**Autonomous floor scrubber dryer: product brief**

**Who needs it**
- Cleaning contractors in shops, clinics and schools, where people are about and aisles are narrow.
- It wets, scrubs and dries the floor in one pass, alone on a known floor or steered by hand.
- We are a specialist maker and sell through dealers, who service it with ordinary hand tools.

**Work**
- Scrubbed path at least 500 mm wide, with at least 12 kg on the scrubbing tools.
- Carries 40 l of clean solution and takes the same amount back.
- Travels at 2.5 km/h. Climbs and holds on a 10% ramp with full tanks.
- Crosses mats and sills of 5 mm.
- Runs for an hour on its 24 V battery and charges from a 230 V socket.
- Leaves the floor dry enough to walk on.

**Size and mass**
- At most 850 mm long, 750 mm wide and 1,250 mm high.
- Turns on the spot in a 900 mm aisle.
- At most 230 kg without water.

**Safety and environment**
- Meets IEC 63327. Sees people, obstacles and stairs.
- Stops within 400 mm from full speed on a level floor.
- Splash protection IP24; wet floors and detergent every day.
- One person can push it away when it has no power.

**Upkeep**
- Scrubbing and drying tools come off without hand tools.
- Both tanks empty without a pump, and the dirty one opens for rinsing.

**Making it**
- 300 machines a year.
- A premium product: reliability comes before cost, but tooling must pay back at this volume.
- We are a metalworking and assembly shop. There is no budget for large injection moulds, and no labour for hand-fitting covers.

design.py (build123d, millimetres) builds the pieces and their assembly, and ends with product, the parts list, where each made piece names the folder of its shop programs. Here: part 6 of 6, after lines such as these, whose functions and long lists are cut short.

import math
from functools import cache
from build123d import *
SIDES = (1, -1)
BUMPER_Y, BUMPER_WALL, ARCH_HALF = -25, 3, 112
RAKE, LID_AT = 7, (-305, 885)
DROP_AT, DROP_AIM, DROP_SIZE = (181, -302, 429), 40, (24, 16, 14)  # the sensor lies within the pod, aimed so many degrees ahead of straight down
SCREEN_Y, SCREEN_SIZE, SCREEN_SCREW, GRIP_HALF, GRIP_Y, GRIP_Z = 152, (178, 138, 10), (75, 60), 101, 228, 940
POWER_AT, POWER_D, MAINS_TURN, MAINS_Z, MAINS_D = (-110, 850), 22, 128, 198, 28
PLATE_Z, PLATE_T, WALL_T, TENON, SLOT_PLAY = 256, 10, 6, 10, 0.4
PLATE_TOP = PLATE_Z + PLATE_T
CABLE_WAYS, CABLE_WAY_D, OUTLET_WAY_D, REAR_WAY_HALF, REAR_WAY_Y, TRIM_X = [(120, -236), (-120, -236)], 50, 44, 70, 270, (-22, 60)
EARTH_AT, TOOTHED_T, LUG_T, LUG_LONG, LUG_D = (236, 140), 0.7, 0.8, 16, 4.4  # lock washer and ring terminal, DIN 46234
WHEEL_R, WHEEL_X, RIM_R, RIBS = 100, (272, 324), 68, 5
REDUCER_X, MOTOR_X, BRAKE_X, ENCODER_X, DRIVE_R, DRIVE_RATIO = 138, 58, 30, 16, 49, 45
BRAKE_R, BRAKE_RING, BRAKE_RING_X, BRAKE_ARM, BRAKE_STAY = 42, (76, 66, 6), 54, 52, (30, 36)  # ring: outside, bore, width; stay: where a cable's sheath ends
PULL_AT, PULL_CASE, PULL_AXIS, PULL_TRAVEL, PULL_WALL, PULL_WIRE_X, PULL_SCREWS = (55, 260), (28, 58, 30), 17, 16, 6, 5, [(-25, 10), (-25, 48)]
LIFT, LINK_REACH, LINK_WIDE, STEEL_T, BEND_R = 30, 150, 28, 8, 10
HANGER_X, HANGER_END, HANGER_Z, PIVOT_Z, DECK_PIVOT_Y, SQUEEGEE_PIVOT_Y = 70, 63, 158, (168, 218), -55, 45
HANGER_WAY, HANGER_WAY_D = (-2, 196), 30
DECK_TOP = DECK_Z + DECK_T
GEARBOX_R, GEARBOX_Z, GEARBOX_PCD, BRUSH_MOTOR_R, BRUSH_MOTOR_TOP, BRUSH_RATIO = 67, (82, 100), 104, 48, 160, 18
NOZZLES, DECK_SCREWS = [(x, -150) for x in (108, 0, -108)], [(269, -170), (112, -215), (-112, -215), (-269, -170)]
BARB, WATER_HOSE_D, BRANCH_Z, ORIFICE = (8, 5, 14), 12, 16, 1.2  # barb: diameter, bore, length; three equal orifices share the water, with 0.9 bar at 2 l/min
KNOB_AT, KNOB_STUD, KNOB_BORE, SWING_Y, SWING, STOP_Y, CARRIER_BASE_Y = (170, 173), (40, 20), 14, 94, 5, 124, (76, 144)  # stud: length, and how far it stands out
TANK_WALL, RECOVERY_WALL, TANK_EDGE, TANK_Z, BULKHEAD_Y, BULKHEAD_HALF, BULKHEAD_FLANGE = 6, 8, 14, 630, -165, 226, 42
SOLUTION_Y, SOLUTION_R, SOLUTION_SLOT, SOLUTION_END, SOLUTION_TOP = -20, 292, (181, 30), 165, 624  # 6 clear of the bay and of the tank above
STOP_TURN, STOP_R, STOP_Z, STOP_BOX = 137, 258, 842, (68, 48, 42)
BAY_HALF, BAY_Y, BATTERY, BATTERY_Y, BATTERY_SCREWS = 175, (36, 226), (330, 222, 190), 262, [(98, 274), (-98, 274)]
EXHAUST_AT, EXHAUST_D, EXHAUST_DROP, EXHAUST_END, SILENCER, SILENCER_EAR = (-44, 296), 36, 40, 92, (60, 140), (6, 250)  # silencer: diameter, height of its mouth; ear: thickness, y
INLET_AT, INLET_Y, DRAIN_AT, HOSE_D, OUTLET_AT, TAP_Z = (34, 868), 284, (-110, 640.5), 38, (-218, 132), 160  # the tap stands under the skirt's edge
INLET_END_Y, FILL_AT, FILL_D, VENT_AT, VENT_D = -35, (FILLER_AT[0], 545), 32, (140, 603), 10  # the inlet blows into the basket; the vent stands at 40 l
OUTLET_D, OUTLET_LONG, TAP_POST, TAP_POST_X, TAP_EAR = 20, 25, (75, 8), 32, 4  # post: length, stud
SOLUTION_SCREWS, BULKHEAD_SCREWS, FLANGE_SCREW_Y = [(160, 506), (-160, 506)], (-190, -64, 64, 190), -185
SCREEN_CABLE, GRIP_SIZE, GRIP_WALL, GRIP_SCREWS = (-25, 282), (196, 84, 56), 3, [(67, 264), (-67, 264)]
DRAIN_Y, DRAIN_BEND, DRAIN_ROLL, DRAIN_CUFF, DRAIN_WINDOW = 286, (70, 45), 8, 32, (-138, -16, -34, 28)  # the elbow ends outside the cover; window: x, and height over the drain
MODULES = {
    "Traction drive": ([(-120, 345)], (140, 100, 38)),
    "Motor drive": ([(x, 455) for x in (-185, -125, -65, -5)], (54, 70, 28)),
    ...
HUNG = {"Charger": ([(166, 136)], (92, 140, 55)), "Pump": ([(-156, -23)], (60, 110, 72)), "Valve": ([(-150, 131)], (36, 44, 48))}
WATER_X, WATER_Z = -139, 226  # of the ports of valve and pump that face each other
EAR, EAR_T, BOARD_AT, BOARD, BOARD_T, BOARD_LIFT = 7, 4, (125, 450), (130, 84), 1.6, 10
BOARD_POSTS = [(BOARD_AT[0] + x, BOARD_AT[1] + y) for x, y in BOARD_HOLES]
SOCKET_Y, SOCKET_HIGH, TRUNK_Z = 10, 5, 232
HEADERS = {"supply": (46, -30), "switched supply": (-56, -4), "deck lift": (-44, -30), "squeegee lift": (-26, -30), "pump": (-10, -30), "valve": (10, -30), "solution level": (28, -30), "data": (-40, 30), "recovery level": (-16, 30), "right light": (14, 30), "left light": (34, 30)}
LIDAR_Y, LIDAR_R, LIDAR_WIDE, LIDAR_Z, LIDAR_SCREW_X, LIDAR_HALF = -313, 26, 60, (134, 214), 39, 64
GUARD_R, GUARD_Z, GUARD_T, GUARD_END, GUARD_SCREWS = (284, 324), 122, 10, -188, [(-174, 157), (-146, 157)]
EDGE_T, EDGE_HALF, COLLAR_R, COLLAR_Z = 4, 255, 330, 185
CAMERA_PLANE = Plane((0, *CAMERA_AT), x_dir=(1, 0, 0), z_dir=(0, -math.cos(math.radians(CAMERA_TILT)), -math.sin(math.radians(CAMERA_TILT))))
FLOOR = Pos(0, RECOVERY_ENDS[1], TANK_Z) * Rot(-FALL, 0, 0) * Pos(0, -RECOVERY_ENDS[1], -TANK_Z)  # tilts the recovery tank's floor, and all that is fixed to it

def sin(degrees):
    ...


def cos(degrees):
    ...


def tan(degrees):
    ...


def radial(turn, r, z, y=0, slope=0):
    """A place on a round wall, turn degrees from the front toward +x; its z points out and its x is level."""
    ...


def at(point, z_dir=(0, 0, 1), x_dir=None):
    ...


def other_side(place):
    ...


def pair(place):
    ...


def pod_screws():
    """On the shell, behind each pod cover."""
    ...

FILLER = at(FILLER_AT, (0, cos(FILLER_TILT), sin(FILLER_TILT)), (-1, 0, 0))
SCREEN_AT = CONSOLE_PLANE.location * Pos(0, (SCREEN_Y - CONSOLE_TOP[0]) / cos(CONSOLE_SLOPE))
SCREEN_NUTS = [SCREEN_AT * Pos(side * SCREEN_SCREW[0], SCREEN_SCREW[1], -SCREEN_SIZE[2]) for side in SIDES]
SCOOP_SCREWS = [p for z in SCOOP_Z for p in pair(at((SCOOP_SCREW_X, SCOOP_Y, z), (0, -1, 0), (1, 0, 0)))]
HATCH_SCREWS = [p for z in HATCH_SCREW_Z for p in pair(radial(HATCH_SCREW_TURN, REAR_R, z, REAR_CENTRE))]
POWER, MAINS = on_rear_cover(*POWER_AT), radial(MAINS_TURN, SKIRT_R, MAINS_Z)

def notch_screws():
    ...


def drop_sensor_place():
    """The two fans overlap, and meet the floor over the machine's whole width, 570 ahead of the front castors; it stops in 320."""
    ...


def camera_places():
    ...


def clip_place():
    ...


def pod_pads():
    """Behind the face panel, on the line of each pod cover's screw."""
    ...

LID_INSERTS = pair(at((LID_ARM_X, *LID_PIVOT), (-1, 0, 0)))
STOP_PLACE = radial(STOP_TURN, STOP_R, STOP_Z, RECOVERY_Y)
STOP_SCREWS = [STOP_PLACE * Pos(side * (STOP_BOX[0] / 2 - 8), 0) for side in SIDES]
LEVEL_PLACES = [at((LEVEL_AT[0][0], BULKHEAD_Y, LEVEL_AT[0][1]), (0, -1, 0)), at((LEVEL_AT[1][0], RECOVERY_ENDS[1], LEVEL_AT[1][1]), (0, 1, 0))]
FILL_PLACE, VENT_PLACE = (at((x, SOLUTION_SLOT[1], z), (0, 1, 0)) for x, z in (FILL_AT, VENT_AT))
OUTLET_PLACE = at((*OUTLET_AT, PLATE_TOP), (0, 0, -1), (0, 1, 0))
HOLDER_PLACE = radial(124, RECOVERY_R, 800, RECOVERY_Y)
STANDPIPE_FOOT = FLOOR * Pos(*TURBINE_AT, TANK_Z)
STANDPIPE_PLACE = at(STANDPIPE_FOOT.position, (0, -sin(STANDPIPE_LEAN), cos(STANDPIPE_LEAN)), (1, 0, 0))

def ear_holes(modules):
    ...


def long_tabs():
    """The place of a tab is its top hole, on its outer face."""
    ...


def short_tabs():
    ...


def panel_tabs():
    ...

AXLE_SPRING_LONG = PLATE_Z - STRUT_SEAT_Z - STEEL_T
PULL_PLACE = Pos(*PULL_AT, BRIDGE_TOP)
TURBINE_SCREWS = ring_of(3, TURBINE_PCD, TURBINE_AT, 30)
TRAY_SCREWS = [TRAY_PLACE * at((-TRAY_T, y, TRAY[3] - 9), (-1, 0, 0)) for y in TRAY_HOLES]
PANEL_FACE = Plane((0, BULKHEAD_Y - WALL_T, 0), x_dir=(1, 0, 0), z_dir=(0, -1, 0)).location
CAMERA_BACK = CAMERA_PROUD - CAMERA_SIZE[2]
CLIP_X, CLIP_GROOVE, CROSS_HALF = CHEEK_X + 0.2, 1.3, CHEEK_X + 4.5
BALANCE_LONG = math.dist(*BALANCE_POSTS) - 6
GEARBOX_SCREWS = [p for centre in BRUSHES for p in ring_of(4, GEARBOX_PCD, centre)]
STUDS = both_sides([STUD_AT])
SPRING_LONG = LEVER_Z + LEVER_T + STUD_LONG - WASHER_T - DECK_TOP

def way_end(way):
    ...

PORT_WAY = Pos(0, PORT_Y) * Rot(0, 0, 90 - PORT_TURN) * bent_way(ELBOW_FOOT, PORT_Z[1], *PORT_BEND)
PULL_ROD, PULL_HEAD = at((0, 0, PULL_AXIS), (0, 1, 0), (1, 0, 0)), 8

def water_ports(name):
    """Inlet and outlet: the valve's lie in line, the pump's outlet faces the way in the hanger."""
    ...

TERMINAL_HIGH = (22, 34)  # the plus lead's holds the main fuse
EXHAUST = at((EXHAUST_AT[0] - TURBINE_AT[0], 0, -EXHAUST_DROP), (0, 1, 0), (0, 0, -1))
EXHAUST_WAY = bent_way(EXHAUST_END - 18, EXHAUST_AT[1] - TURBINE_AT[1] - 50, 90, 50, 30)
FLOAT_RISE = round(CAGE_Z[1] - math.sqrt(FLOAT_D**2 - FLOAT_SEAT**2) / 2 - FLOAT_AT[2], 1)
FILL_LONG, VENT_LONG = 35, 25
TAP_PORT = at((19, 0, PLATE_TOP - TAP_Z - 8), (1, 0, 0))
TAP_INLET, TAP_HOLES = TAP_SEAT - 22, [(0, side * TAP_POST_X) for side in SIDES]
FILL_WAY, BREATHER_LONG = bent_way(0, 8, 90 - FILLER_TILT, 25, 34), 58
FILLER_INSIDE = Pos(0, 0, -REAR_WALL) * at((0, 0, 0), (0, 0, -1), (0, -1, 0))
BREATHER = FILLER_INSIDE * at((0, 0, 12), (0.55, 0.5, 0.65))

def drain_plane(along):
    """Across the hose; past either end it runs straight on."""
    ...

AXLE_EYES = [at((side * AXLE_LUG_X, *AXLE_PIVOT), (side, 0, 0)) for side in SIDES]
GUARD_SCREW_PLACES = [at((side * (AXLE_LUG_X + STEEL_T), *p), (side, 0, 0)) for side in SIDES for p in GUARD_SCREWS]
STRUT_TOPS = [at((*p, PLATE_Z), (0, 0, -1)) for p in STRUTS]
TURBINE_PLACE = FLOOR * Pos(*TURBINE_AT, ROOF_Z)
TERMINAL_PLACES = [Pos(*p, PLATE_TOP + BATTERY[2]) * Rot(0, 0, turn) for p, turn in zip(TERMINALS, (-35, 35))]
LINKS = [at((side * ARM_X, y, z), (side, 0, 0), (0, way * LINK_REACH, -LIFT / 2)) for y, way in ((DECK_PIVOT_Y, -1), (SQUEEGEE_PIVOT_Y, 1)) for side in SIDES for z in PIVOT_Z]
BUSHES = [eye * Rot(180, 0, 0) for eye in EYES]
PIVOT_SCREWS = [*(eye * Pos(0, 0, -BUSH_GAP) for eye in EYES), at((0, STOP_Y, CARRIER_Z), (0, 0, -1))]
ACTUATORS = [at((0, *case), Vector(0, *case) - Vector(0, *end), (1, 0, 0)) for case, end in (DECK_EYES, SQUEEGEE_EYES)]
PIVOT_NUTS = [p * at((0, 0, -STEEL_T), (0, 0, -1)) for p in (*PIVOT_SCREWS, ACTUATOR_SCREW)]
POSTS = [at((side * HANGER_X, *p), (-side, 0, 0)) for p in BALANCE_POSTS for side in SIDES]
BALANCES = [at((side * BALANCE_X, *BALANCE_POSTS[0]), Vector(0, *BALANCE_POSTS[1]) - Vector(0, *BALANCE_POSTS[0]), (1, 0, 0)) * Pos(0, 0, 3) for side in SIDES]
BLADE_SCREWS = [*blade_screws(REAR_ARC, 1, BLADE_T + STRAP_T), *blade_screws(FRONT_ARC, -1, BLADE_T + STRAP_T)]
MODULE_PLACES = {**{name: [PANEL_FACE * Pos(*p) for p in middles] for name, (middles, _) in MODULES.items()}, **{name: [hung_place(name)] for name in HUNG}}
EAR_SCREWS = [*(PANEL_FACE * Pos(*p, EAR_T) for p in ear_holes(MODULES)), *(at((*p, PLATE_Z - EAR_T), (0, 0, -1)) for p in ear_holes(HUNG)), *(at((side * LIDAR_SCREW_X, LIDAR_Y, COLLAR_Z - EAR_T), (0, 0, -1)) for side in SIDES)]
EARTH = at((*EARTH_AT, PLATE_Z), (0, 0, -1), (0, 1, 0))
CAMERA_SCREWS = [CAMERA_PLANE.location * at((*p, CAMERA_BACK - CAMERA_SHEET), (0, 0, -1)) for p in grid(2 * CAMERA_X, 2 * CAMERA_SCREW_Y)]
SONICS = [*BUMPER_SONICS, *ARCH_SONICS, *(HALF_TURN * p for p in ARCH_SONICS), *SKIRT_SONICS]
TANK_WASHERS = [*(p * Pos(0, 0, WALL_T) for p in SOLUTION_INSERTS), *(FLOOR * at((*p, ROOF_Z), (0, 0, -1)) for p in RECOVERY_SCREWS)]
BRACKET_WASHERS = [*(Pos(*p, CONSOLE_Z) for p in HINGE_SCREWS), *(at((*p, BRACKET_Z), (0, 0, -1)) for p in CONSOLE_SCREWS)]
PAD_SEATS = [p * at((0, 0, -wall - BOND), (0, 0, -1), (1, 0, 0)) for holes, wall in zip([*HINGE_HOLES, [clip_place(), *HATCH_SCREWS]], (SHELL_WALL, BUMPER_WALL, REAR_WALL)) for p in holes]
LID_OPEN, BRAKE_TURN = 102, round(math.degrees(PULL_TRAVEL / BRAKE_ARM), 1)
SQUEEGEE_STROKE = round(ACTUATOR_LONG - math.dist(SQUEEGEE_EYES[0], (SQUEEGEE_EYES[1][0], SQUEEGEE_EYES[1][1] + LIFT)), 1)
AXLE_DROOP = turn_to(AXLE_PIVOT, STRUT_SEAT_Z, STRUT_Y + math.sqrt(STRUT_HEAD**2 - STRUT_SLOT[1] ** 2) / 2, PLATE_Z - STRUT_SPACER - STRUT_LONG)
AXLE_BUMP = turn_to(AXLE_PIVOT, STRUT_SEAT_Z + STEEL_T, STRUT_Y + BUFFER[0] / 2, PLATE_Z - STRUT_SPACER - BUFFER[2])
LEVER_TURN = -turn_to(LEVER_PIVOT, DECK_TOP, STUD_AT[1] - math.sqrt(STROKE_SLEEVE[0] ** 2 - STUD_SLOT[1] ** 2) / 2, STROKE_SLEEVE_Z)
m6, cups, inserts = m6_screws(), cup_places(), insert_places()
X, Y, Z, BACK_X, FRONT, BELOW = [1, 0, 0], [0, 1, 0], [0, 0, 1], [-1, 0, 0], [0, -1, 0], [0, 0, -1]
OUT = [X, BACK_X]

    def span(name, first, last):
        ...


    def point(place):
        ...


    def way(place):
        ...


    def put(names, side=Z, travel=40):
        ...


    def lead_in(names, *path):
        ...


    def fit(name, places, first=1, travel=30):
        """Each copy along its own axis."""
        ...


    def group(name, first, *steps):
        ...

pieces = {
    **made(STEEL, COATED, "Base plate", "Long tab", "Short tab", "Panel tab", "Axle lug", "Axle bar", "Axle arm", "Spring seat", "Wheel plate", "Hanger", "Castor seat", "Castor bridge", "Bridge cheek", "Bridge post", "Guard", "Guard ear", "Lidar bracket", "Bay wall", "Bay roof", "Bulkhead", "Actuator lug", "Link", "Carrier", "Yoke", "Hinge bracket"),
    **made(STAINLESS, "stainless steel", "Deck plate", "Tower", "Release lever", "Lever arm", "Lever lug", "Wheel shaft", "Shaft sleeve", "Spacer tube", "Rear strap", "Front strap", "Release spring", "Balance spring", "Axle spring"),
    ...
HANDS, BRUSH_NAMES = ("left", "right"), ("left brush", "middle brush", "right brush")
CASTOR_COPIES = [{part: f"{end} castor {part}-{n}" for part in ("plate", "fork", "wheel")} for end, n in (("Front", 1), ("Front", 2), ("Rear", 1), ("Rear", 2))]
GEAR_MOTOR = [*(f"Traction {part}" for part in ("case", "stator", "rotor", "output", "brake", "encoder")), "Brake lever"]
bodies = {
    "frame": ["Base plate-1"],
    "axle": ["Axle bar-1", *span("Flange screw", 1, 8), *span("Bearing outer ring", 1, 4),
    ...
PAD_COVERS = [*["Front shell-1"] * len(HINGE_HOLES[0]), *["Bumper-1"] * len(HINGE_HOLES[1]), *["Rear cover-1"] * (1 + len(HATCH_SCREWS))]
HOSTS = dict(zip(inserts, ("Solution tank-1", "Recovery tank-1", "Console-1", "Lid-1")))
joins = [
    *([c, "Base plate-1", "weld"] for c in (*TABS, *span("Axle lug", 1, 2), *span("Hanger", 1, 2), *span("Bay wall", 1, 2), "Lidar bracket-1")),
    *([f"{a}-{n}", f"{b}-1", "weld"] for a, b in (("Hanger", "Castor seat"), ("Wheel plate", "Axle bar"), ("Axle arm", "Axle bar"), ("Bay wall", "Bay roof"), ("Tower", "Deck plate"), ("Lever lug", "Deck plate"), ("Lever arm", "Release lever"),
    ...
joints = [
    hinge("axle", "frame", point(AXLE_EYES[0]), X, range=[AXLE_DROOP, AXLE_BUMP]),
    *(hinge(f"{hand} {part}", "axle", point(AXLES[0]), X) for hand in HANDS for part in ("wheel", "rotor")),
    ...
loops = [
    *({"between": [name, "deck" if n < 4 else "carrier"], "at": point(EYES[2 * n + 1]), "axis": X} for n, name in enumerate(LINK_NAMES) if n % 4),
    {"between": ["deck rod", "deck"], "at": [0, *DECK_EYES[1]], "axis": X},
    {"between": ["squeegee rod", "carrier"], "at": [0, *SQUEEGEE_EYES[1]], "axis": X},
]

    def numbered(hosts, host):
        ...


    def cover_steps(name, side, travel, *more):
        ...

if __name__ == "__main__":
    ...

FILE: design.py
    def wheel_steps(n, out):
        inner, outer = 2 * n - 1, 2 * n
        rings = lambda k: put([f"Bearing inner ring-{k}", f"Bearing outer ring-{k}"], out, 110)
        return [
            put(f"Bearing housing-{n}", out), lead_in([f"{name}-{n}" for name in GEAR_MOTOR], [-8 * v for v in out], [0, 0, -120]), put(span("Flange screw", 4 * n - 3, 4 * n), out),
            group(f"shaft {n}", f"Wheel shaft-{n}", put(f"Wheel key-{inner}")), put(f"@shaft {n}", out, 100),
            rings(inner), put(f"Shaft sleeve-{inner}", out, 100), rings(outer), put(f"Circlip-{n}", out, 70), put(f"Shaft sleeve-{outer}", out, 70), put(f"Shaft seal-{n}", out, 70),
        ]

    def moulded(name):
        """The inserts are bolted into the mould, and come out of it in the wall."""
        return [HOSTS[name], *span(f"{name} insert", 1, len(inserts[name]))]

    def support_steps(n):
        """The two nuts set the castor's height."""
        castor = group(f"support {n}", [f"Support {part}-{n}" for part in ("stem", "fork", "wheel")], put(f"Support nut-{2 * n - 1}", Z, 30))
        return [castor, put(f"@support {n}", BELOW), put(f"Support nut-{2 * n}")]

    def pivot_steps(*numbers):
        return [step for n in numbers for step in (put(f"Pivot screw-{n}", way(PIVOT_SCREWS[n - 1]), 25), put(f"Pivot nut-{n}", way(PIVOT_NUTS[n - 1]), 8))]

    def post_steps(*numbers):
        """The nut is run up the screw first, and then locked against the plate."""
        return [step for n in numbers for step in (group(f"post {n}", f"Spring post-{n}", put(f"Post nut-{n}", [-v for v in way(POSTS[n - 1])], 14)), lead_in(f"@post {n}", [9 * v for v in way(POSTS[n - 1])], [0, 40, 0]))]

    def washer_steps(name, places, first=1):
        return [*fit(f"{name} washer", places, first), *fit(f"{name} screw", places, first)]

    def pad_steps(cover):
        return [put(f"Screw pad-{n}", way(PAD_SEATS[n - 1]), 10) for n in numbered(PAD_COVERS, cover)]

    def link_steps(first):
        """Four links with their bushes, screwed to the deck or the carrier."""
        steps = []
        for n in range(first, first + 4):
            out = way(LINKS[n - 1])
            steps += [group(f"link {n}", f"Link-{n}", *fit("Bush", BUSHES[2 * n - 2 : 2 * n], 2 * n - 1)), put(f"@link {n}", out, 20), *pivot_steps(2 * n)]
        return steps

    def shaft_steps(n, *path):
        return [lead_in(span("Spacer tube", 2 * n - 1, 2 * n), *path), put(f"Cross shaft-{n}", X, 2 * CROSS_HALF), put(span("E-clip", 2 * n - 1, 2 * n), BELOW, 14)]

    BULKHEAD_EARS = len(ear_holes(MODULES))
    order = [
        {"put": ["Base plate-1"]},
        *fit("Long tab", long_tabs()), *fit("Short tab", short_tabs()), *fit("Panel tab", panel_tabs()),
        put([*span("Hanger", 1, 2), *span("Axle lug", 1, 2), "Lidar bracket-1"], BELOW), put("Castor seat-1", BELOW), put(span("Bay wall", 1, 2)), put("Bay roof-1"),
        put(span("Grommet", 1, 2)), put("Hanger grommet-1", X, 15), put("Hanger grommet-2", BACK_X, 15), put("Edge trim-1", Y, 15), *(put(f"Earth {part}-1", BELOW) for part in ("lock washer", "lug", "screw")), *post_steps(1, 2),
        *(put(list(castor.values()), BELOW) for castor in CASTOR_COPIES[:2]), put(span("Castor screw", 1, 8), BELOW),
        put(["Charger-1", "Pump-1", "Valve-1", "Lidar-1"], BELOW, 250), put(span("Module screw", BULKHEAD_EARS + 1, len(EAR_SCREWS)), BELOW, 250),
        group(
            "deck", "Deck plate-1", put(span("Tower", 1, 2)), put(span("Lever lug", 1, 2), BELOW), put("Deck cover-1", Z, 200), put(span("Deck screw", 1, 4)), put(["Nozzle-1", "Nozzle-2", "Manifold-1"]), put(span("Nozzle nut", 1, 3), BELOW),
            *link_steps(1),
            *(put([f"Brush {part}-{n}" for part in ("gearbox", "motor", "shaft")], Z, 60) for n in (1, 2, 3)), put(span("Gearbox screw", 1, len(GEARBOX_SCREWS)), BELOW), *post_steps(3, 4),
            put(span("Brush key", 1, 3), X, 8), put(span("Brush hub", 1, 3), BELOW), put(span("Set screw", 1, 3), Y, 12),
            group("lever", "Release lever-1", put(span("Lever arm", 1, 2)), put("Handle-1"), put(span("Handle screw", 1, 2), BELOW), put(span("Stop sleeve", 1, 2)), *fit("Bush", BUSHES[16:18], 17)),
            put("@lever", BELOW, 80), *pivot_steps(17, 18), put(span("Release spring", 1, 2)), put(span("Stroke sleeve", 1, 2)), put(span("Spring washer", 1, 2)), put(span("Spring stud", 1, 2), Z, 100), put(span("Stud nut", 1, 2), BELOW),
        ),
        lead_in("@deck", [0, 0, -40], [0, -100, 0], [0, 0, -200]), *pivot_steps(1, 3, 5, 7), put("Balance spring-1", BACK_X, 25), put("Balance spring-2", X, 25),
        put(["Actuator-2", "Actuator rod-2"], [0, 1, -1], 25), *shaft_steps(2, [0, -18, 0], [0, 0, -110], [0, 90, 0], [0, 0, -150]),
        put("Axle bush-1", BACK_X, 15), put("Axle bush-2", X, 15), *(put(span(name, 1, 2), BELOW, 100) for name in ("Strut spacer", "Strut buffer", "Axle spring")),
        group("axle", "Axle bar-1", put("Wheel plate-1", X, 50), put("Wheel plate-2", BACK_X, 50), put("Axle arm-1", X), put("Axle arm-2", BACK_X), put(span("Spring seat", 1, 2)), *(step for n, out in enumerate(OUT, 1) for step in wheel_steps(n, out))),
        lead_in("@axle", [0, 0, -1], [0, 135, 0], [0, 0, -200]), *fit("Axle screw", AXLE_EYES), put(span("Strut screw", 1, 2), BELOW, 140),
        group("guard", "Guard-1", put(span("Guard ear", 1, 2)), put("Safety edge-1", FRONT)), put("@guard", FRONT, 200), *fit("Guard screw", GUARD_SCREW_PLACES),
        group("carrier", "Carrier-1", group("yoke", "Yoke-1", put("Bush-19"), group("elbow", "Port elbow-1", put("Port gasket-1", BELOW)), put("@elbow"), put(span("Elbow screw", 1, 2)), *support_steps(1), *support_steps(2)),
              put("@yoke", BELOW, 130), *pivot_steps(19, 20), *link_steps(5)),
        lead_in("@carrier", [0, 22, 0], [0, 0, -250]), *pivot_steps(9, 11, 13, 15), *shaft_steps(3, [0, 18, 0], [0, 0, 112], [0, 220, 0]), put("Silencer-1", BELOW, 30), put(span("Silencer screw", 1, 2), BELOW, 140),
        group("bridge", "Castor bridge-1", put(span("Bridge cheek", 1, 2)), put(span("Bridge post", 1, 4)), *(put(list(castor.values()), BELOW) for castor in CASTOR_COPIES[2:]), put(span("Castor screw", 9, 16), BELOW),
              put(["Release case-1", "Release knob-1"]), put(span("Release screw", 1, 2))),
        lead_in("@bridge", [0, 0, -28], [0, 200, 0]), put(span("Bridge screw", 1, 4)),
        put(["Actuator-1", "Actuator rod-1"], Z, 120), *shaft_steps(1, [0, -25, 0]),
        *(step for n, out in enumerate(OUT, 1) for step in (put(f"Wheel key-{2 * n}", Z, 20), put([f"Rim-{n}", f"Tyre-{n}"], out, 80), put(f"Wheel nut-{n}", out))),
        group("bulkhead", "Bulkhead-1", put("Actuator lug-1", FRONT)), lead_in("@bulkhead", [0, 60, 0], [0, 0, 400]), put(span("Bulkhead screw", 1, len(BULKHEAD_SCREWS))), put("Actuator screw-1", X), put(f"Pivot nut-{len(PIVOT_NUTS)}", BACK_X, 8),
        group("solution tank", moulded("Solution"), put(["Fill barb-1", "Vent barb-1"], Y, 20), put("Outlet barb-1", BELOW)), put("@solution tank", Z, 400), *washer_steps("Tank", TANK_WASHERS[:2]),
        lead_in("Level switch-1", [0, -54.5, 0], [0, 0, 40], [0, -60, 0]), put(span("Tap post", 1, 2), BELOW), put("Tap and filter-1", BELOW), put(span("Tap screw", 1, 2), BELOW),
        group("recovery tank", moulded("Recovery") + span("Stop insert", 1, len(STOP_SCREWS)), put("Standpipe-1", [-v for v in way(STANDPIPE_PLACE)], 360), put(["Level switch-2", "Drain barb-1", "Inlet elbow-1"], Y, 280), put("Drip cover-1"),
              put(["Stop box-1", "Stop button-1"], way(STOP_PLACE), 60), *fit("Stop screw", STOP_SCREWS, travel=60)),
        put("@recovery tank"), *washer_steps("Tank", TANK_WASHERS[2:], 3),
        group("turbine", "Turbine-1", put("Turbine gasket-1")), lead_in("@turbine", [-32 * v for v in way(FLOOR)], [0, 300, 0]), lead_in(span("Turbine screw", 1, len(TURBINE_SCREWS)), [-20 * v for v in way(FLOOR)], [0, 0, -150], [0, 300, 0]),
        put("Exhaust elbow-1", way(TURBINE_PLACE * EXHAUST)), put("Drip tray-1", Y, 260), *fit("Tray screw", TRAY_SCREWS, travel=12),
        put([f"{name}-{n}" for name, (middles, _) in MODULES.items() for n in range(1, len(middles) + 1)], FRONT, 80), put(span("Module screw", 1, BULKHEAD_EARS), FRONT, 15),
        put(span("Board post", 1, len(BOARD_POSTS)), FRONT), put("IO board-1", FRONT), put(span("Board screw", 1, len(BOARD_POSTS)), FRONT),
        group("front", "Front shell-1", group("face", "Face panel-1", put("Camera bracket-1", way(CAMERA_SCREWS[0])), *fit("Pod pad", pod_pads(), travel=10)), put("@face", Y, 120), *pad_steps("Front shell-1"),
              put("Camera-1", way(CAMERA_PLANE.location)), put("Camera-2", way(CAMERA_PLANE.location)), *fit("Camera screw", CAMERA_SCREWS), put("Left light strip-1", [0.7, -0.7, 0]), put("Right light strip-1", [-0.7, -0.7, 0]),
              *(step for n, hand in enumerate(("Left", "Right"), 1) for step in (group(f"pod {n}", f"{hand} pod cover-1", put(f"Drop sensor-{n}", [-v for v in way(drop_sensor_place())])), put(f"@pod {n}", FRONT, 60))), *fit("Pod screw", pod_screws())),
        *fit("Shell spacer", notch_screws()), lead_in("@front", [0, -40 * cos(RAKE), -40 * sin(RAKE)], [0, -350, 0]), *washer_steps("Shell", notch_screws()),
        lead_in(["Float head-1", "Float-1"], [21 * v for v in way(STANDPIPE_PLACE)], [0, 0, 140]), put("Basket-1", Z, 100), put("Lid gasket-1"), put("Hinge bracket-1"), *washer_steps("Bracket", BRACKET_WASHERS[:4]),
        group("lid", moulded("Lid")), put("@lid", Z, 120), put(span("Friction washer", 1, 2)), put(span("Disc spring stack", 1, 2)), *fit("Lid pivot", LID_INSERTS),
        group("console", moulded("Console"), *fit("Screen nut", SCREEN_NUTS), put(["Screen-1", "Screen glass-1"], way(SCREEN_AT)), put("Grip-1", Z, 150), *fit("Screen screw", SCREEN_NUTS, travel=60), *fit("Grip screw", m6["Grip screw"], travel=60)),
        put("@console", Y, 250), *washer_steps("Bracket", BRACKET_WASHERS[4:], 5),
        *cover_steps("Bumper", FRONT, 250), *fit("Scoop washer", SCOOP_SCREWS), *fit("Scoop screw", SCOOP_SCREWS),
        *(put([f"Upper hinge leaf-{n}", f"Lower hinge leaf-{n}"], FRONT) for n in (1, 2)), put(span("Hinge screw", 1, 8), FRONT),
        *cover_steps("Left arch", X, 60), *cover_steps("Right arch", BACK_X, 60), *cover_steps("Skirt", Y, 250, put("Mains inlet-1", way(MAINS), 45), put("Mains nut-1", [-v for v in way(MAINS)])),
        *cover_steps("Left panel", X, 150), *cover_steps("Right panel", BACK_X, 150),
        put(span("Cover post", 1, 2), Y), *cover_steps("Rear", Y, 120, put("Filler-1", [-v for v in way(FILLER)], 30), put("Filler cap-1", way(FILLER)), put(["Power switch-1", "Power button-1"], way(POWER), 45), put("Power nut-1", [-v for v in way(POWER)])),
        # Through the hatch's window, the filler's hoses are clamped and the button is plugged in; the battery passes it with the rear hoses and loom held aside
        lead_in("Battery-1", [0, 0, 16], [0, 320, 0]), put(span("Battery screw", 1, 2), Z, 70), put(["Battery terminal-1", "Terminal fuse-1"], Z, 20), put("Battery hatch-1", Y), *fit("Hatch screw", HATCH_SCREWS),
        lead_in([f"Drain {part}-1" for part in ("hose", "cap", "clip", "holder", "clamp")], [(DRAIN_CUFF + 2) * v for v in way(drain_plane(0).location)], [0, 200, 0]), put("Clip screw-1", way(clip_place())), put("Holder screw-1", way(HOLDER_PLACE)),
        group("squeegee", "Squeegee body-1", put("Port tube-1", Z, 55), put("Rear blade-1", Y), put("Rear strap-1", Y), put("Front blade-1", FRONT), put("Front strap-1", FRONT), *fit("Blade screw", BLADE_SCREWS), put(span("Knob stud", 1, 2))),
        # The squeegee goes in as it does in daily use, where the raised lift keeps it off the floor
        lead_in("@squeegee", [0, 0, -23], [0, -24, 0], [700, 0, 0]), *(lead_in(f"Star knob-{n}", [0, 0, 14], [side * 240, 0, 0]) for n, side in enumerate(SIDES, 1)), put(span("Brush", 1, 3), BELOW),
    ]

    def lead(d, colour, start, *rest, on=("frame", "frame")):
        """From a socket to a socket, each a place whose z points out, round corners that are eased to four diameters."""
        *corners, end = rest
        stub = lambda place: (place * Pos(0, 0, 3.2 * d)).position
        points = [start.position, stub(start), *(Vector(c) for c in corners), stub(end), end.position] if d < 20 else [start.position, *(Vector(c) for c in corners), end.position]
        runs = [b - a for a, b in zip(points, points[1:])]
        rooms = [run.length / (1 if k in (0, len(runs) - 1) else 2) - 0.5 for k, run in enumerate(runs)]
        through = [(points[0], runs[0])]
        for k, (a, b) in enumerate(zip(runs, runs[1:])):
            ease = min(4 * d * tan(a.get_angle(b) / 2) + 1, rooms[k], rooms[k + 1])
            through += [(points[k + 1] - a.normalized() * ease, a), (points[k + 1] + b.normalized() * ease, b)]
        through.append((points[-1], runs[-1]))
        bodies = [on[0]] * min(2, len(through) - 3) + ["frame" if "frame" in on else on[0]] * max(0, len(through) - 5) + [on[1]] * 3
        return {"d": d, "finish": f"{colour} rubber", "through": [[body, [round(v, 1) for v in p], [round(v, 3) for v in run.normalized()]] for body, (p, run) in zip(bodies, through)]}

    def socket(name, x=0, n=0, row=-1):
        _, high, deep = {**MODULES, **HUNG}[name][1]
        return MODULE_PLACES[name][n] * Pos(x, row * (high / 2 - SOCKET_Y), deep + SOCKET_HIGH)

    def header(k):
        return PANEL_FACE * Pos(*BOARD_AT, BOARD_LIFT + BOARD_T) * Pos(*HEADERS[k], 7)

    def drop(side, x, y, z=TRUNK_Z):
        """Down through the left or the right way in the plate."""
        return [(side * (CABLE_WAYS[0][0] + x), CABLE_WAYS[0][1] + y, level) for level in (PLATE_TOP + 22, z)]

    def rear_trunk(x, y, z, across, rise):
        """Along the right side under the plate, across behind the lift, then up behind the battery."""
        side = -CABLE_WAYS[0][0] - x
        return [*drop(-1, x, y, z), (side, across, z), (rise[0], across, z), (*rise, z), (*rise, PLATE_TOP + 60)]

    def hose(d, finish, *through):
        """Each point is a body and a place whose z lies along the hose."""
        return {"d": d, "finish": finish, "through": [[body, point(place), way(place)] for body, place in through]}

    def curve(start, toward, r, eighths=2):
        """Points on the frame, round an arc that leaves a place along its z."""
        along, across = Plane(start).z_dir, Vector(toward).normalized()
        return [("frame", at(start.position + (along * sin(a) + across * (1 - cos(a))) * r, along * cos(a) + across * sin(a))) for a in range(0, 45 * eighths + 1, 45)]

    def by_hinge(side, x, top):
        """A lead to the front shell hangs down to the hinge and rises again inside it, with slack to fold the shell down."""
        return mirrored(side, (x, -256, top), (x, -256, 296), (x, -300, 296))

    def bowden(hand, side, *corners):
        """The wire ends on the lever and on the knob's head; between the stay and the case it runs in its sheath."""
        lever, head = at((side * BRAKE_RING_X, 5, WHEEL_R + BRAKE_ARM), Y), PULL_PLACE * PULL_ROD * Pos(side * PULL_WIRE_X, 0, PULL_WALL)
        sheath = lead(5, "black", lever * Pos(0, 0, BRAKE_STAY[1] - 5), *corners, back(head, PULL_WALL), on=("axle", "frame"))
        return {**sheath, "through": [[f"{hand} brake", point(lever), Y], *sheath["through"], ["brake release", point(head), Y]]}

    back = lambda place, deep: place * Pos(0, 0, -deep) * Rot(180, 0, 0)
    mirrored = lambda side, *points: [(side * x, y, z) for x, y, z in points]
    POLES = [p * at((0, 20, high - 10), Y) for p, high in zip(TERMINAL_PLACES, TERMINAL_HIGH)]
    (VALVE_IN, VALVE_OUT), (PUMP_IN, PUMP_OUT) = ([p * Pos(0, 0, BARB[2]) for p in water_ports(name)] for name in ("Valve", "Pump"))
    NOZZLE_BARB = BARB[0] + BARB[2]
    SENSOR_BACKS = [back(p, 20) for p in SONICS]
    SONIC_CHAINS = [(3, 4, 5, 6, 7, 11, 10), (2, 1, 0, 9, 8, 12, 13), (14, 15)]
    DETOURS = {**{n: mirrored(side, (258, -160, 247), (258, -25, 247)) for n, side in zip((6, 9), SIDES)}, 12: [(-268, 60, 245), (-268, 160, 240)]}  # round the axle's lugs and the tap's post
    EDGE_END = radial(math.degrees(math.asin(EDGE_HALF / GUARD_R[1])) - 1, GUARD_R[1] + EDGE_T / 2, GUARD_Z + GUARD_T, BUMPER_Y, 90)
    FILL_END, TAP_OUT = FILLER * FILLER_INSIDE * way_end(FILL_WAY), OUTLET_PLACE * TAP_PORT * Pos(0, 0, BARB[2])
    TAP_TO_VALVE = Vector(WATER_X, TAP_OUT.position.Y, WATER_Z) - TAP_OUT.position

    # Rails. 230 V, 2 A: fused inlet to the charger, with an earth lead of its own to a bare spot of the chassis.
    # 24 V: battery, switched by the power button through its management; 100 A fuse on its plus post, 16 mm2 leads. The charger feeds it with 15 A (20 A fuse, 2.5 mm2) and blocks driving.
    # 24 V switched, 76 A: contactor, then the drive fuse block. Traction drive: 80 A, 16 mm2; 2 x 40 A peak by 4 mm2 to the motors, with brake and encoder of each wheel.
    # Turbine's drive: 25 A, 4 mm2. Three brush drives: 15 A each, 1.5 mm2. The IO board's second supply, for both lifts, pump and valve: 7.5 A, 0.75 mm2.
    # 24 V standing: safety controller (3 A; stop button, drop sensors, safety edge, the brake release's switch and the scanner's protective field on two channels; it opens the contactor and drops the brakes), converter (7.5 A),
    # and the IO board's logic, light strips and level switches (3 A). 12 V, 10 A: converter, for computer, screen, scanner, cameras and the ultrasonic bus.
    # Every lead but those of 16 mm2 is a sheathed cable with all its cores. Looms are tied down every 150, and hoses have clamps; neither is drawn
    cables = [
        *(lead(8, colour, post, (rise, 282, z), (rise, across, z), (120 + x, across, z), *drop(1, x, y, z)[::-1], socket("Fuse block", pin))
          for colour, post, rise, across, x, y, z, pin in zip(("black", "red"), POLES, (-7, 2), (224, 233), (-16, -6), (0, 14), (232, 238), (-24, -12))),
        lead(7, "black", MAINS * at((0, -MAINS_D / 2, -24), FRONT), socket("Charger", 30)),
        lead(3, "green", MAINS * at((0, MAINS_D / 2, -24), Y), (236, 190, 253), EARTH * at((LUG_LONG, 0, TOOTHED_T + LUG_D / 2), X)),
        lead(4, "black", back(POWER, 37), (-80, 256, 800), (-80, 256, 520), at((-80, 240, PLATE_TOP + BATTERY[2]), Z)),
        lead(8, "red", socket("Fuse block", 24), socket("Contactor", 16)),
        lead(8, "red", socket("Contactor", -16), (20, -262, 420), (-96, -250, 560), socket("Drive fuse block", 32, row=1)),
        lead(8, "black", socket("Fuse block", -24, row=1), (60, -275, 440), (-108, -262, 550), socket("Drive fuse block", 20, row=1)),
        *(lead(8, colour, socket("Drive fuse block", pin, row=1), (pin - 120, -260, 520), (-66 - pin / 3, -272, 380), socket("Traction drive", 56 + pin)) for colour, pin in (("red", 0), ("black", -12))),
        *(lead(10 if n == 3 else 7, "black", socket("Drive fuse block", 16 * n - 20), socket("Motor drive", -16, n)) for n in range(4)),
        lead(5, "black", socket("Drive fuse block", -32), (-120, -246, 490), (20, -240, 490), header("switched supply")),
        lead(9, "black", socket("Charger", -30), (128, 40, 167), (126, -20, 224), *drop(1, 6, 14, 224)[::-1], socket("Fuse block", 12)),
        *(lead(11, "black", socket("Traction drive", 8 * side - 56), *([(-60, -290, 296), (50, -290, 330)] if side > 0 else []), *drop(side, -4, 0, 210), (side * 114, -84, 210),
               at((side * 114, -0.6 * (DRIVE_R - 1), WHEEL_R + 0.8 * (DRIVE_R - 1)), (0, -0.6, 0.8)), on=("frame", "axle")) for side in SIDES),
        *(lead(4, "black", socket("Traction drive", pin + 8 * side), *([(-60, -278, 285), (60, -278, 285)] if side > 0 else []), *drop(side, x, 2, 172), *mirrored(side, (120 + x, -60, 172), (120 + x, -60, z), (end, -60, z)),
               at((side * end, -r, WHEEL_R), FRONT), on=("frame", "axle")) for side in SIDES for pin, x, z, end, r in ((-38, 7, WHEEL_R + 24, BRAKE_X + 8, BRAKE_R), (-32, 13, WHEEL_R + 16, ENCODER_X + 7, 28))),
        *(lead(8, "black", socket("Motor drive", 16, n), *across, *drop(side, dx, -12, 215), loop, at((x, y, BRUSH_MOTOR_TOP - 20), out), on=("frame", "deck"))
          for n, side, dx, across, loop, (x, y), out in ((2, 1, 6, [(0, -270, 380), (100, -262, 330)], (150, -262, 165), (187, -218), FRONT), (1, -1, -8, [], (-104, -280, 165), (-34, -266), (-1, -1, 0)), (0, -1, 6, [], (-150, -262, 165), (-187, -218), FRONT))),
        lead(10, "black", socket("Motor drive", 16, 3), (-80, -262, 350), *rear_trunk(-15, 3, 226, 230, (-4, 294)), (-4, 294, 516), TURBINE_PLACE * at((42, 0, -114), X)),
        lead(4, "black", socket("Fuse block", 6, row=1), (190, -225, 400), header("supply")),
        lead(4, "black", socket("Fuse block", 18, row=1), (204, -228, 420), socket("Safety controller", 32)),
        lead(4, "black", socket("Fuse block", -6, row=1), (60, -262, 420), (-150, -250, 500), socket("Converter", -8)),
        lead(4, "black", socket("Converter", 8), (-140, -244, 545), socket("Computer", -76)),
        lead(4, "grey", socket("Computer", -66), (-100, -246, 400), socket("Traction drive", -16)),
        lead(4, "grey", socket("Computer", -56), socket("Motor drive", 0, 3)),
        *(lead(4, "grey", socket("Motor drive", -5, n + 1), socket("Motor drive", 5, n)) for n in range(3)),
        lead(4, "grey", socket("Computer", 76), socket("Safety controller", -34)),
        lead(4, "grey", socket("Computer", 66), header("data")),
        lead(4, "yellow", socket("Safety controller", -24), (95, -250, 400), socket("Contactor")),
        lead(4, "yellow", socket("Safety controller", -14), (0, -256, 410), socket("Traction drive", 64)),
        lead(4, "yellow", socket("Safety controller", -4), (-60, -268, 380), *rear_trunk(-7, 16, 247, 228, (-7, 305)), (-7, 305, 560), (-14, 303, 690), (-14, 250, 785), (100, 250, 785), (118, 262, STOP_Z), (155, 244, STOP_Z), STOP_PLACE * at((STOP_BOX[0] / 2, 0, 14), X)),
        lead(4, "yellow", socket("Safety controller", 2), (112, -258, 380), *drop(1, -8, -18, 225), (100, -262, 203), (16, -262, 203), at((16, LIDAR_Y + LIDAR_WIDE / 2, 203), Y)),
        *(lead(3, "yellow", socket("Safety controller", 14 + 6 * side), *by_hinge(side, 78, 480), *mirrored(side, (120, -290, 330), (146, -268, 420), (164, -256, 449), (181, -277, 449)), back(p, DROP_SIZE[2])) for side, p in zip(SIDES, pair(drop_sensor_place()))),
        *(lead(4, "black", socket("Computer", 20 * side), *by_hinge(side, 62, 480), *mirrored(side, (62, -294, 535), (62, -262, 655), (64, -222, 715), (66, -222, 790)), back(p * Pos(0, 37), -CAMERA_BACK)) for side, p in zip(SIDES, camera_places())),
        lead(5, "black", socket("Computer", -40), (-100, -258, 380), *rear_trunk(-1, 13, 245, 234, (0, 308)), (0, 308, 560), (-16, 309, 700), (-18, 304, 840), (*SCREEN_CABLE, 880), (*SCREEN_CABLE, 925), (SCREEN_CABLE[0], 170, 925), back(SCREEN_AT * Pos(SCREEN_CABLE[0], 20), SCREEN_SIZE[2])),
        lead(4, "black", socket("Computer", 40), (100, -258, 380), *drop(1, -14, -12, 225), (90, -254, 208), (4, -254, 208), at((4, LIDAR_Y + LIDAR_WIDE / 2, 208), Y)),
        *(lead(3, "grey", socket("Computer", 50 * side), (side * 110, -254, 380), *drop(side, -1, -20, 236), SENSOR_BACKS[chain[0]]) for side, chain in zip(SIDES, SONIC_CHAINS)),
        lead(3, "grey", socket("Computer", -30), (-104, -250, 380), *drop(-1, -19, -7, 216), (-101, 218, 216), (-60, 218, 216), (-8, 250, 216), (-4, 305, 216), SENSOR_BACKS[SONIC_CHAINS[2][0]]),
        *(lead(3, "grey", SENSOR_BACKS[a], *DETOURS.get(b, []), SENSOR_BACKS[b]) for chain in SONIC_CHAINS for a, b in zip(chain, chain[1:])),
        lead(4, "black", header("deck lift"), (70, -250, 380), ACTUATORS[0] * at((32, -20, -26), FRONT), on=("frame", "deck actuator")),
        lead(4, "black", header("squeegee lift"), (110, -246, 380), *drop(1, -16, 12, 246), (104, -40, 246), (104, *HANGER_WAY), (HANGER_X - 14, *HANGER_WAY), (48, -14, 172), ACTUATORS[1] * at((32, -20, -26), FRONT), on=("frame", "squeegee actuator")),
        *(lead(4, "black", header(name.lower()), (0, -278, 380), *drop(-1, x, 14, 238), (-120 - x, -130, 238), (-130 - x, -100, 166), (-130 - x, 10, 166), socket(name, pin)) for name, x, pin in (("Pump", 14, 12), ("Valve", 7, 8))),
        lead(3, "black", header("solution level"), (206, -204, 405), LEVEL_PLACES[0] * Pos(0, 0, 8)),
        lead(3, "black", header("recovery level"), (-50, -274, 380), *rear_trunk(-13, 14, 247, 222, (7, 297)), (7, 297, 560), (-14, 284, 680), (-24, 284, 790), LEVEL_PLACES[1] * Pos(0, 0, 8)),
        *(lead(3, "black", header(f"{hand} light"), *by_hinge(side, 70, 440), *mirrored(side, (72, -292, 535), (84, -258, 655), (112, -223, 700), (112, -224, 800), (195, -220, 822), (246, -164, 834)), at((side * 294, -89, 845), (-side * 0.98, 0.2, 0))) for hand, side in zip(HANDS, SIDES)),
        lead(3, "yellow", socket("Safety controller", 26), (130, -250, 380), *drop(1, 14, -14, 240), (236, -222, 185), EDGE_END),
        lead(3, "yellow", socket("Safety controller", -19), (-134, -256, 380), *drop(-1, 16, -6, 240), (-236, -222, 185), other_side(EDGE_END)),
        lead(3, "yellow", socket("Safety controller", -9), (120, -250, 380), *drop(1, -20, 2, 240), (98, 244, 240), (62, 256, 226), (62, 306, 205), PULL_PLACE * Pos(7, 46, PULL_CASE[2])),
        # Bowden cables from the brakes' levers to the knob; the right one crosses over the squeegee's actuator
        *(bowden(hand, side, *corners) for hand, side, corners in zip(HANDS, SIDES, ([(54, 80, 152), (57, 135, 180), (60, 200, 137)], [(-54, 75, 152), (-54, 130, 215), (50, 150, 215), (50, 205, 137)]))),
        # The front shell's stay, a wire rope that hangs in a loop while it is shut
        {**lead(2, "grey", PANEL_FACE * Pos(0, ear_holes({"Computer": MODULES["Computer"]})[0][1], EAR_T + 2), (0, -240, 600), (0, -240, 380), (0, -285, 380), (0, -285, 560), (10, -256, 665), (20, -222, 715), CAMERA_SCREWS[1] * Pos(0, 0, 1.5)), "finish": "stainless steel"},
        # Hoses: filler and breather; solution from the tank through tap, valve and pump to the three nozzles; suction and exhaust
        hose(FILL_D + 8, "black rubber", *curve(FILL_END, FRONT, FILL_END.position.Z - FILL_AT[1]), ("frame", back(FILL_PLACE, -FILL_LONG))),
        hose(VENT_D + 4, "clear", ("frame", VENT_PLACE * Pos(0, 0, VENT_LONG)), ("frame", at((VENT_AT[0], 205, VENT_AT[1]), Y)), ("frame", back(FILLER * BREATHER, -BREATHER_LONG))),
        hose(OUTLET_D + 6, "black rubber", *(("frame", OUTLET_PLACE * Pos(0, 0, z)) for z in (OUTLET_LONG, TAP_INLET))),
        hose(WATER_HOSE_D, "clear", *curve(TAP_OUT, TAP_TO_VALVE, TAP_TO_VALVE.length / 2, 3), ("frame", back(VALVE_IN, 0))),
        hose(WATER_HOSE_D, "clear", ("frame", VALVE_OUT), ("frame", back(PUMP_IN, 0))),
        hose(WATER_HOSE_D, "clear", ("frame", PUMP_OUT), *curve(at((-HANGER_X, *HANGER_WAY), X), FRONT, 45), ("deck", at((*NOZZLES[1], DECK_TOP + BRANCH_Z + NOZZLE_BARB), BELOW))),
        *(hose(WATER_HOSE_D, "clear", *(("deck", at((side * x, NOZZLES[0][1], DECK_TOP + BRANCH_Z), (side, 0, 0))) for x in (NOZZLE_BARB, NOZZLES[0][0] - NOZZLE_BARB))) for side in SIDES),
        hose(HOSE_D, "black rubber", ("squeegee", way_end(PORT_WAY)), ("frame", at((INLET_AT[0], 302, 296))), ("frame", at((INLET_AT[0], INLET_Y, 700))), ("frame", at((INLET_AT[0], INLET_Y, INLET_AT[1] - 60)))),
        hose(HOSE_D, "black rubber", ("frame", TURBINE_PLACE * EXHAUST * way_end(EXHAUST_WAY)), ("frame", at((*EXHAUST_AT, PLATE_Z - 3), BELOW))),
    ]
    product = {
        "name": "Autonomous floor scrubber dryer",
        "yearly": 300,
        "pieces": pieces,
        "bodies": bodies,
        "joins": joins,
        "joints": joints,
        "loops": loops,
        "couples": [
            *({"follows": f"{hand} rotor", "drive": f"{hand} wheel", "ratio": DRIVE_RATIO, "between": [f"Traction rotor-{n}", f"Traction output-{n}"], "unit": True} for n, hand in enumerate(HANDS, 1)),
            *({"follows": f"{hand} brake", "drive": "brake release", "ratio": BRAKE_TURN / PULL_TRAVEL, "between": [f"Brake lever-{n}", "Release knob-1"], "cable": True} for n, hand in enumerate(HANDS, 1)),
        ],
        "stops": [
            *({"joint": "squeegee", "at": side * SWING, "between": ["Yoke-1", "Pivot screw-20"]} for side in SIDES),
            {"joint": "axle", "at": AXLE_DROOP, "between": ["Spring seat-1", "Strut screw-1"]},
            {"joint": "axle", "at": AXLE_BUMP, "between": ["Spring seat-1", "Strut buffer-1"]},
            *({"joint": "float", "at": end, "between": ["Float-1", "Float head-1"]} for end in (0, FLOAT_RISE)),
            {"joint": "release", "at": 0, "between": ["Stop sleeve-1", "Deck plate-1"]},
            {"joint": "release", "at": LEVER_TURN, "between": ["Stroke sleeve-1", "Deck plate-1"]},
            *({"joint": "brake release", "at": end, "between": ["Release knob-1", "Release case-1"]} for end in (0, PULL_TRAVEL)),
            {"joint": "lid", "at": 0, "between": ["Lid-1", "Lid gasket-1"]},
            {"joint": "lid", "at": LID_OPEN, "between": ["Lid-1", "Recovery tank-1"]},
        ],
        "springs": [
            *({"copy": f"Axle spring-{n}", "from": ["frame", point(p)], "to": ["axle", point(p * Pos(0, 0, AXLE_SPRING_LONG))]} for n, p in enumerate(STRUT_TOPS, 1)),
            *({"copy": f"Release spring-{n}", "from": ["deck", [*p, DECK_TOP]], "to": ["release", [*p, DECK_TOP + SPRING_LONG]]} for n, p in enumerate(STUDS, 1)),
            *({"copy": f"Balance spring-{n}", "from": ["frame", point(p)], "to": ["deck", point(p * Pos(0, 0, BALANCE_LONG))]} for n, p in enumerate(BALANCES, 1)),
        ],
        "drives": [
            *({"joint": f"{hand} wheel", "by": [f"Traction stator-{n}", f"Traction rotor-{n}"], "rated": 50, "peak": 100, "speed": 400, "brake": True} for n, hand in enumerate(HANDS, 1)),
            *({"joint": name, "by": [f"Brush gearbox-{n}", f"Brush shaft-{n}"], "rated": 6.5, "peak": 13, "speed": 1020} for n, name in enumerate(BRUSH_NAMES, 1)),
            *({"joint": f"{tool} lift", "by": [f"Actuator-{n}", f"Actuator rod-{n}"], "rated": 500, "peak": 500, "speed": 10, "brake": True} for n, tool in enumerate(("deck", "squeegee"), 1)),
        ],
        "tools": [{"on": "Solution tank-1", "at": [0, SOLUTION_Y, (PLATE_TOP + TANK_Z) / 2], "payload_kg": 40}],
        "rolls": {"along": FRONT, "wheels": [*([f"{hand} wheel", f"Tyre-{n}"] for n, hand in enumerate(HANDS, 1)), *([f"castor wheel {n}", castor["wheel"]] for n, castor in enumerate(CASTOR_COPIES, 1))]},
        "cables": cables,
        "order": order,
        "show": [
            {"move": {"deck lift": LIFT, "squeegee lift": SQUEEGEE_STROKE}, "seconds": 0.8},
            {"move": {"deck lift": 0, "squeegee lift": 0}, "light": True, "seconds": 0.8},
            {"move": {"roll": 900, "left brush": -1440, "middle brush": 1440, "right brush": 1440, "squeegee": SWING}, "seconds": 2.8, "steady": True},
            {"move": {"deck lift": LIFT, "squeegee lift": SQUEEGEE_STROKE, "squeegee": 0}, "seconds": 0.8},
            {"move": {"lid": LID_OPEN}, "seconds": 1},
        ],
        "carries": [{"on": ["Solution tank-1"], "newtons": 400}, {"on": ["Recovery tank-1"], "newtons": 400}],
        "spec": {
            "size": [735, 680, 1100], "grams": 205000, "volts": 24, "watts": 1712, "ip": 24,
            # Through the recovery tank. The suction hose before it, and the water's hoses from tank to brushes, stand among the cables
            "flows": [{"of": "air", "bar": 0.18, "in": [INLET_AT[0], INLET_Y, INLET_AT[1] - 50], "out": point(STANDPIPE_FOOT * Pos(0, 0, -10)), "open": {"float": 0}, "shut": {"float": FLOAT_RISE}, "bore": 30}],
        },
    }
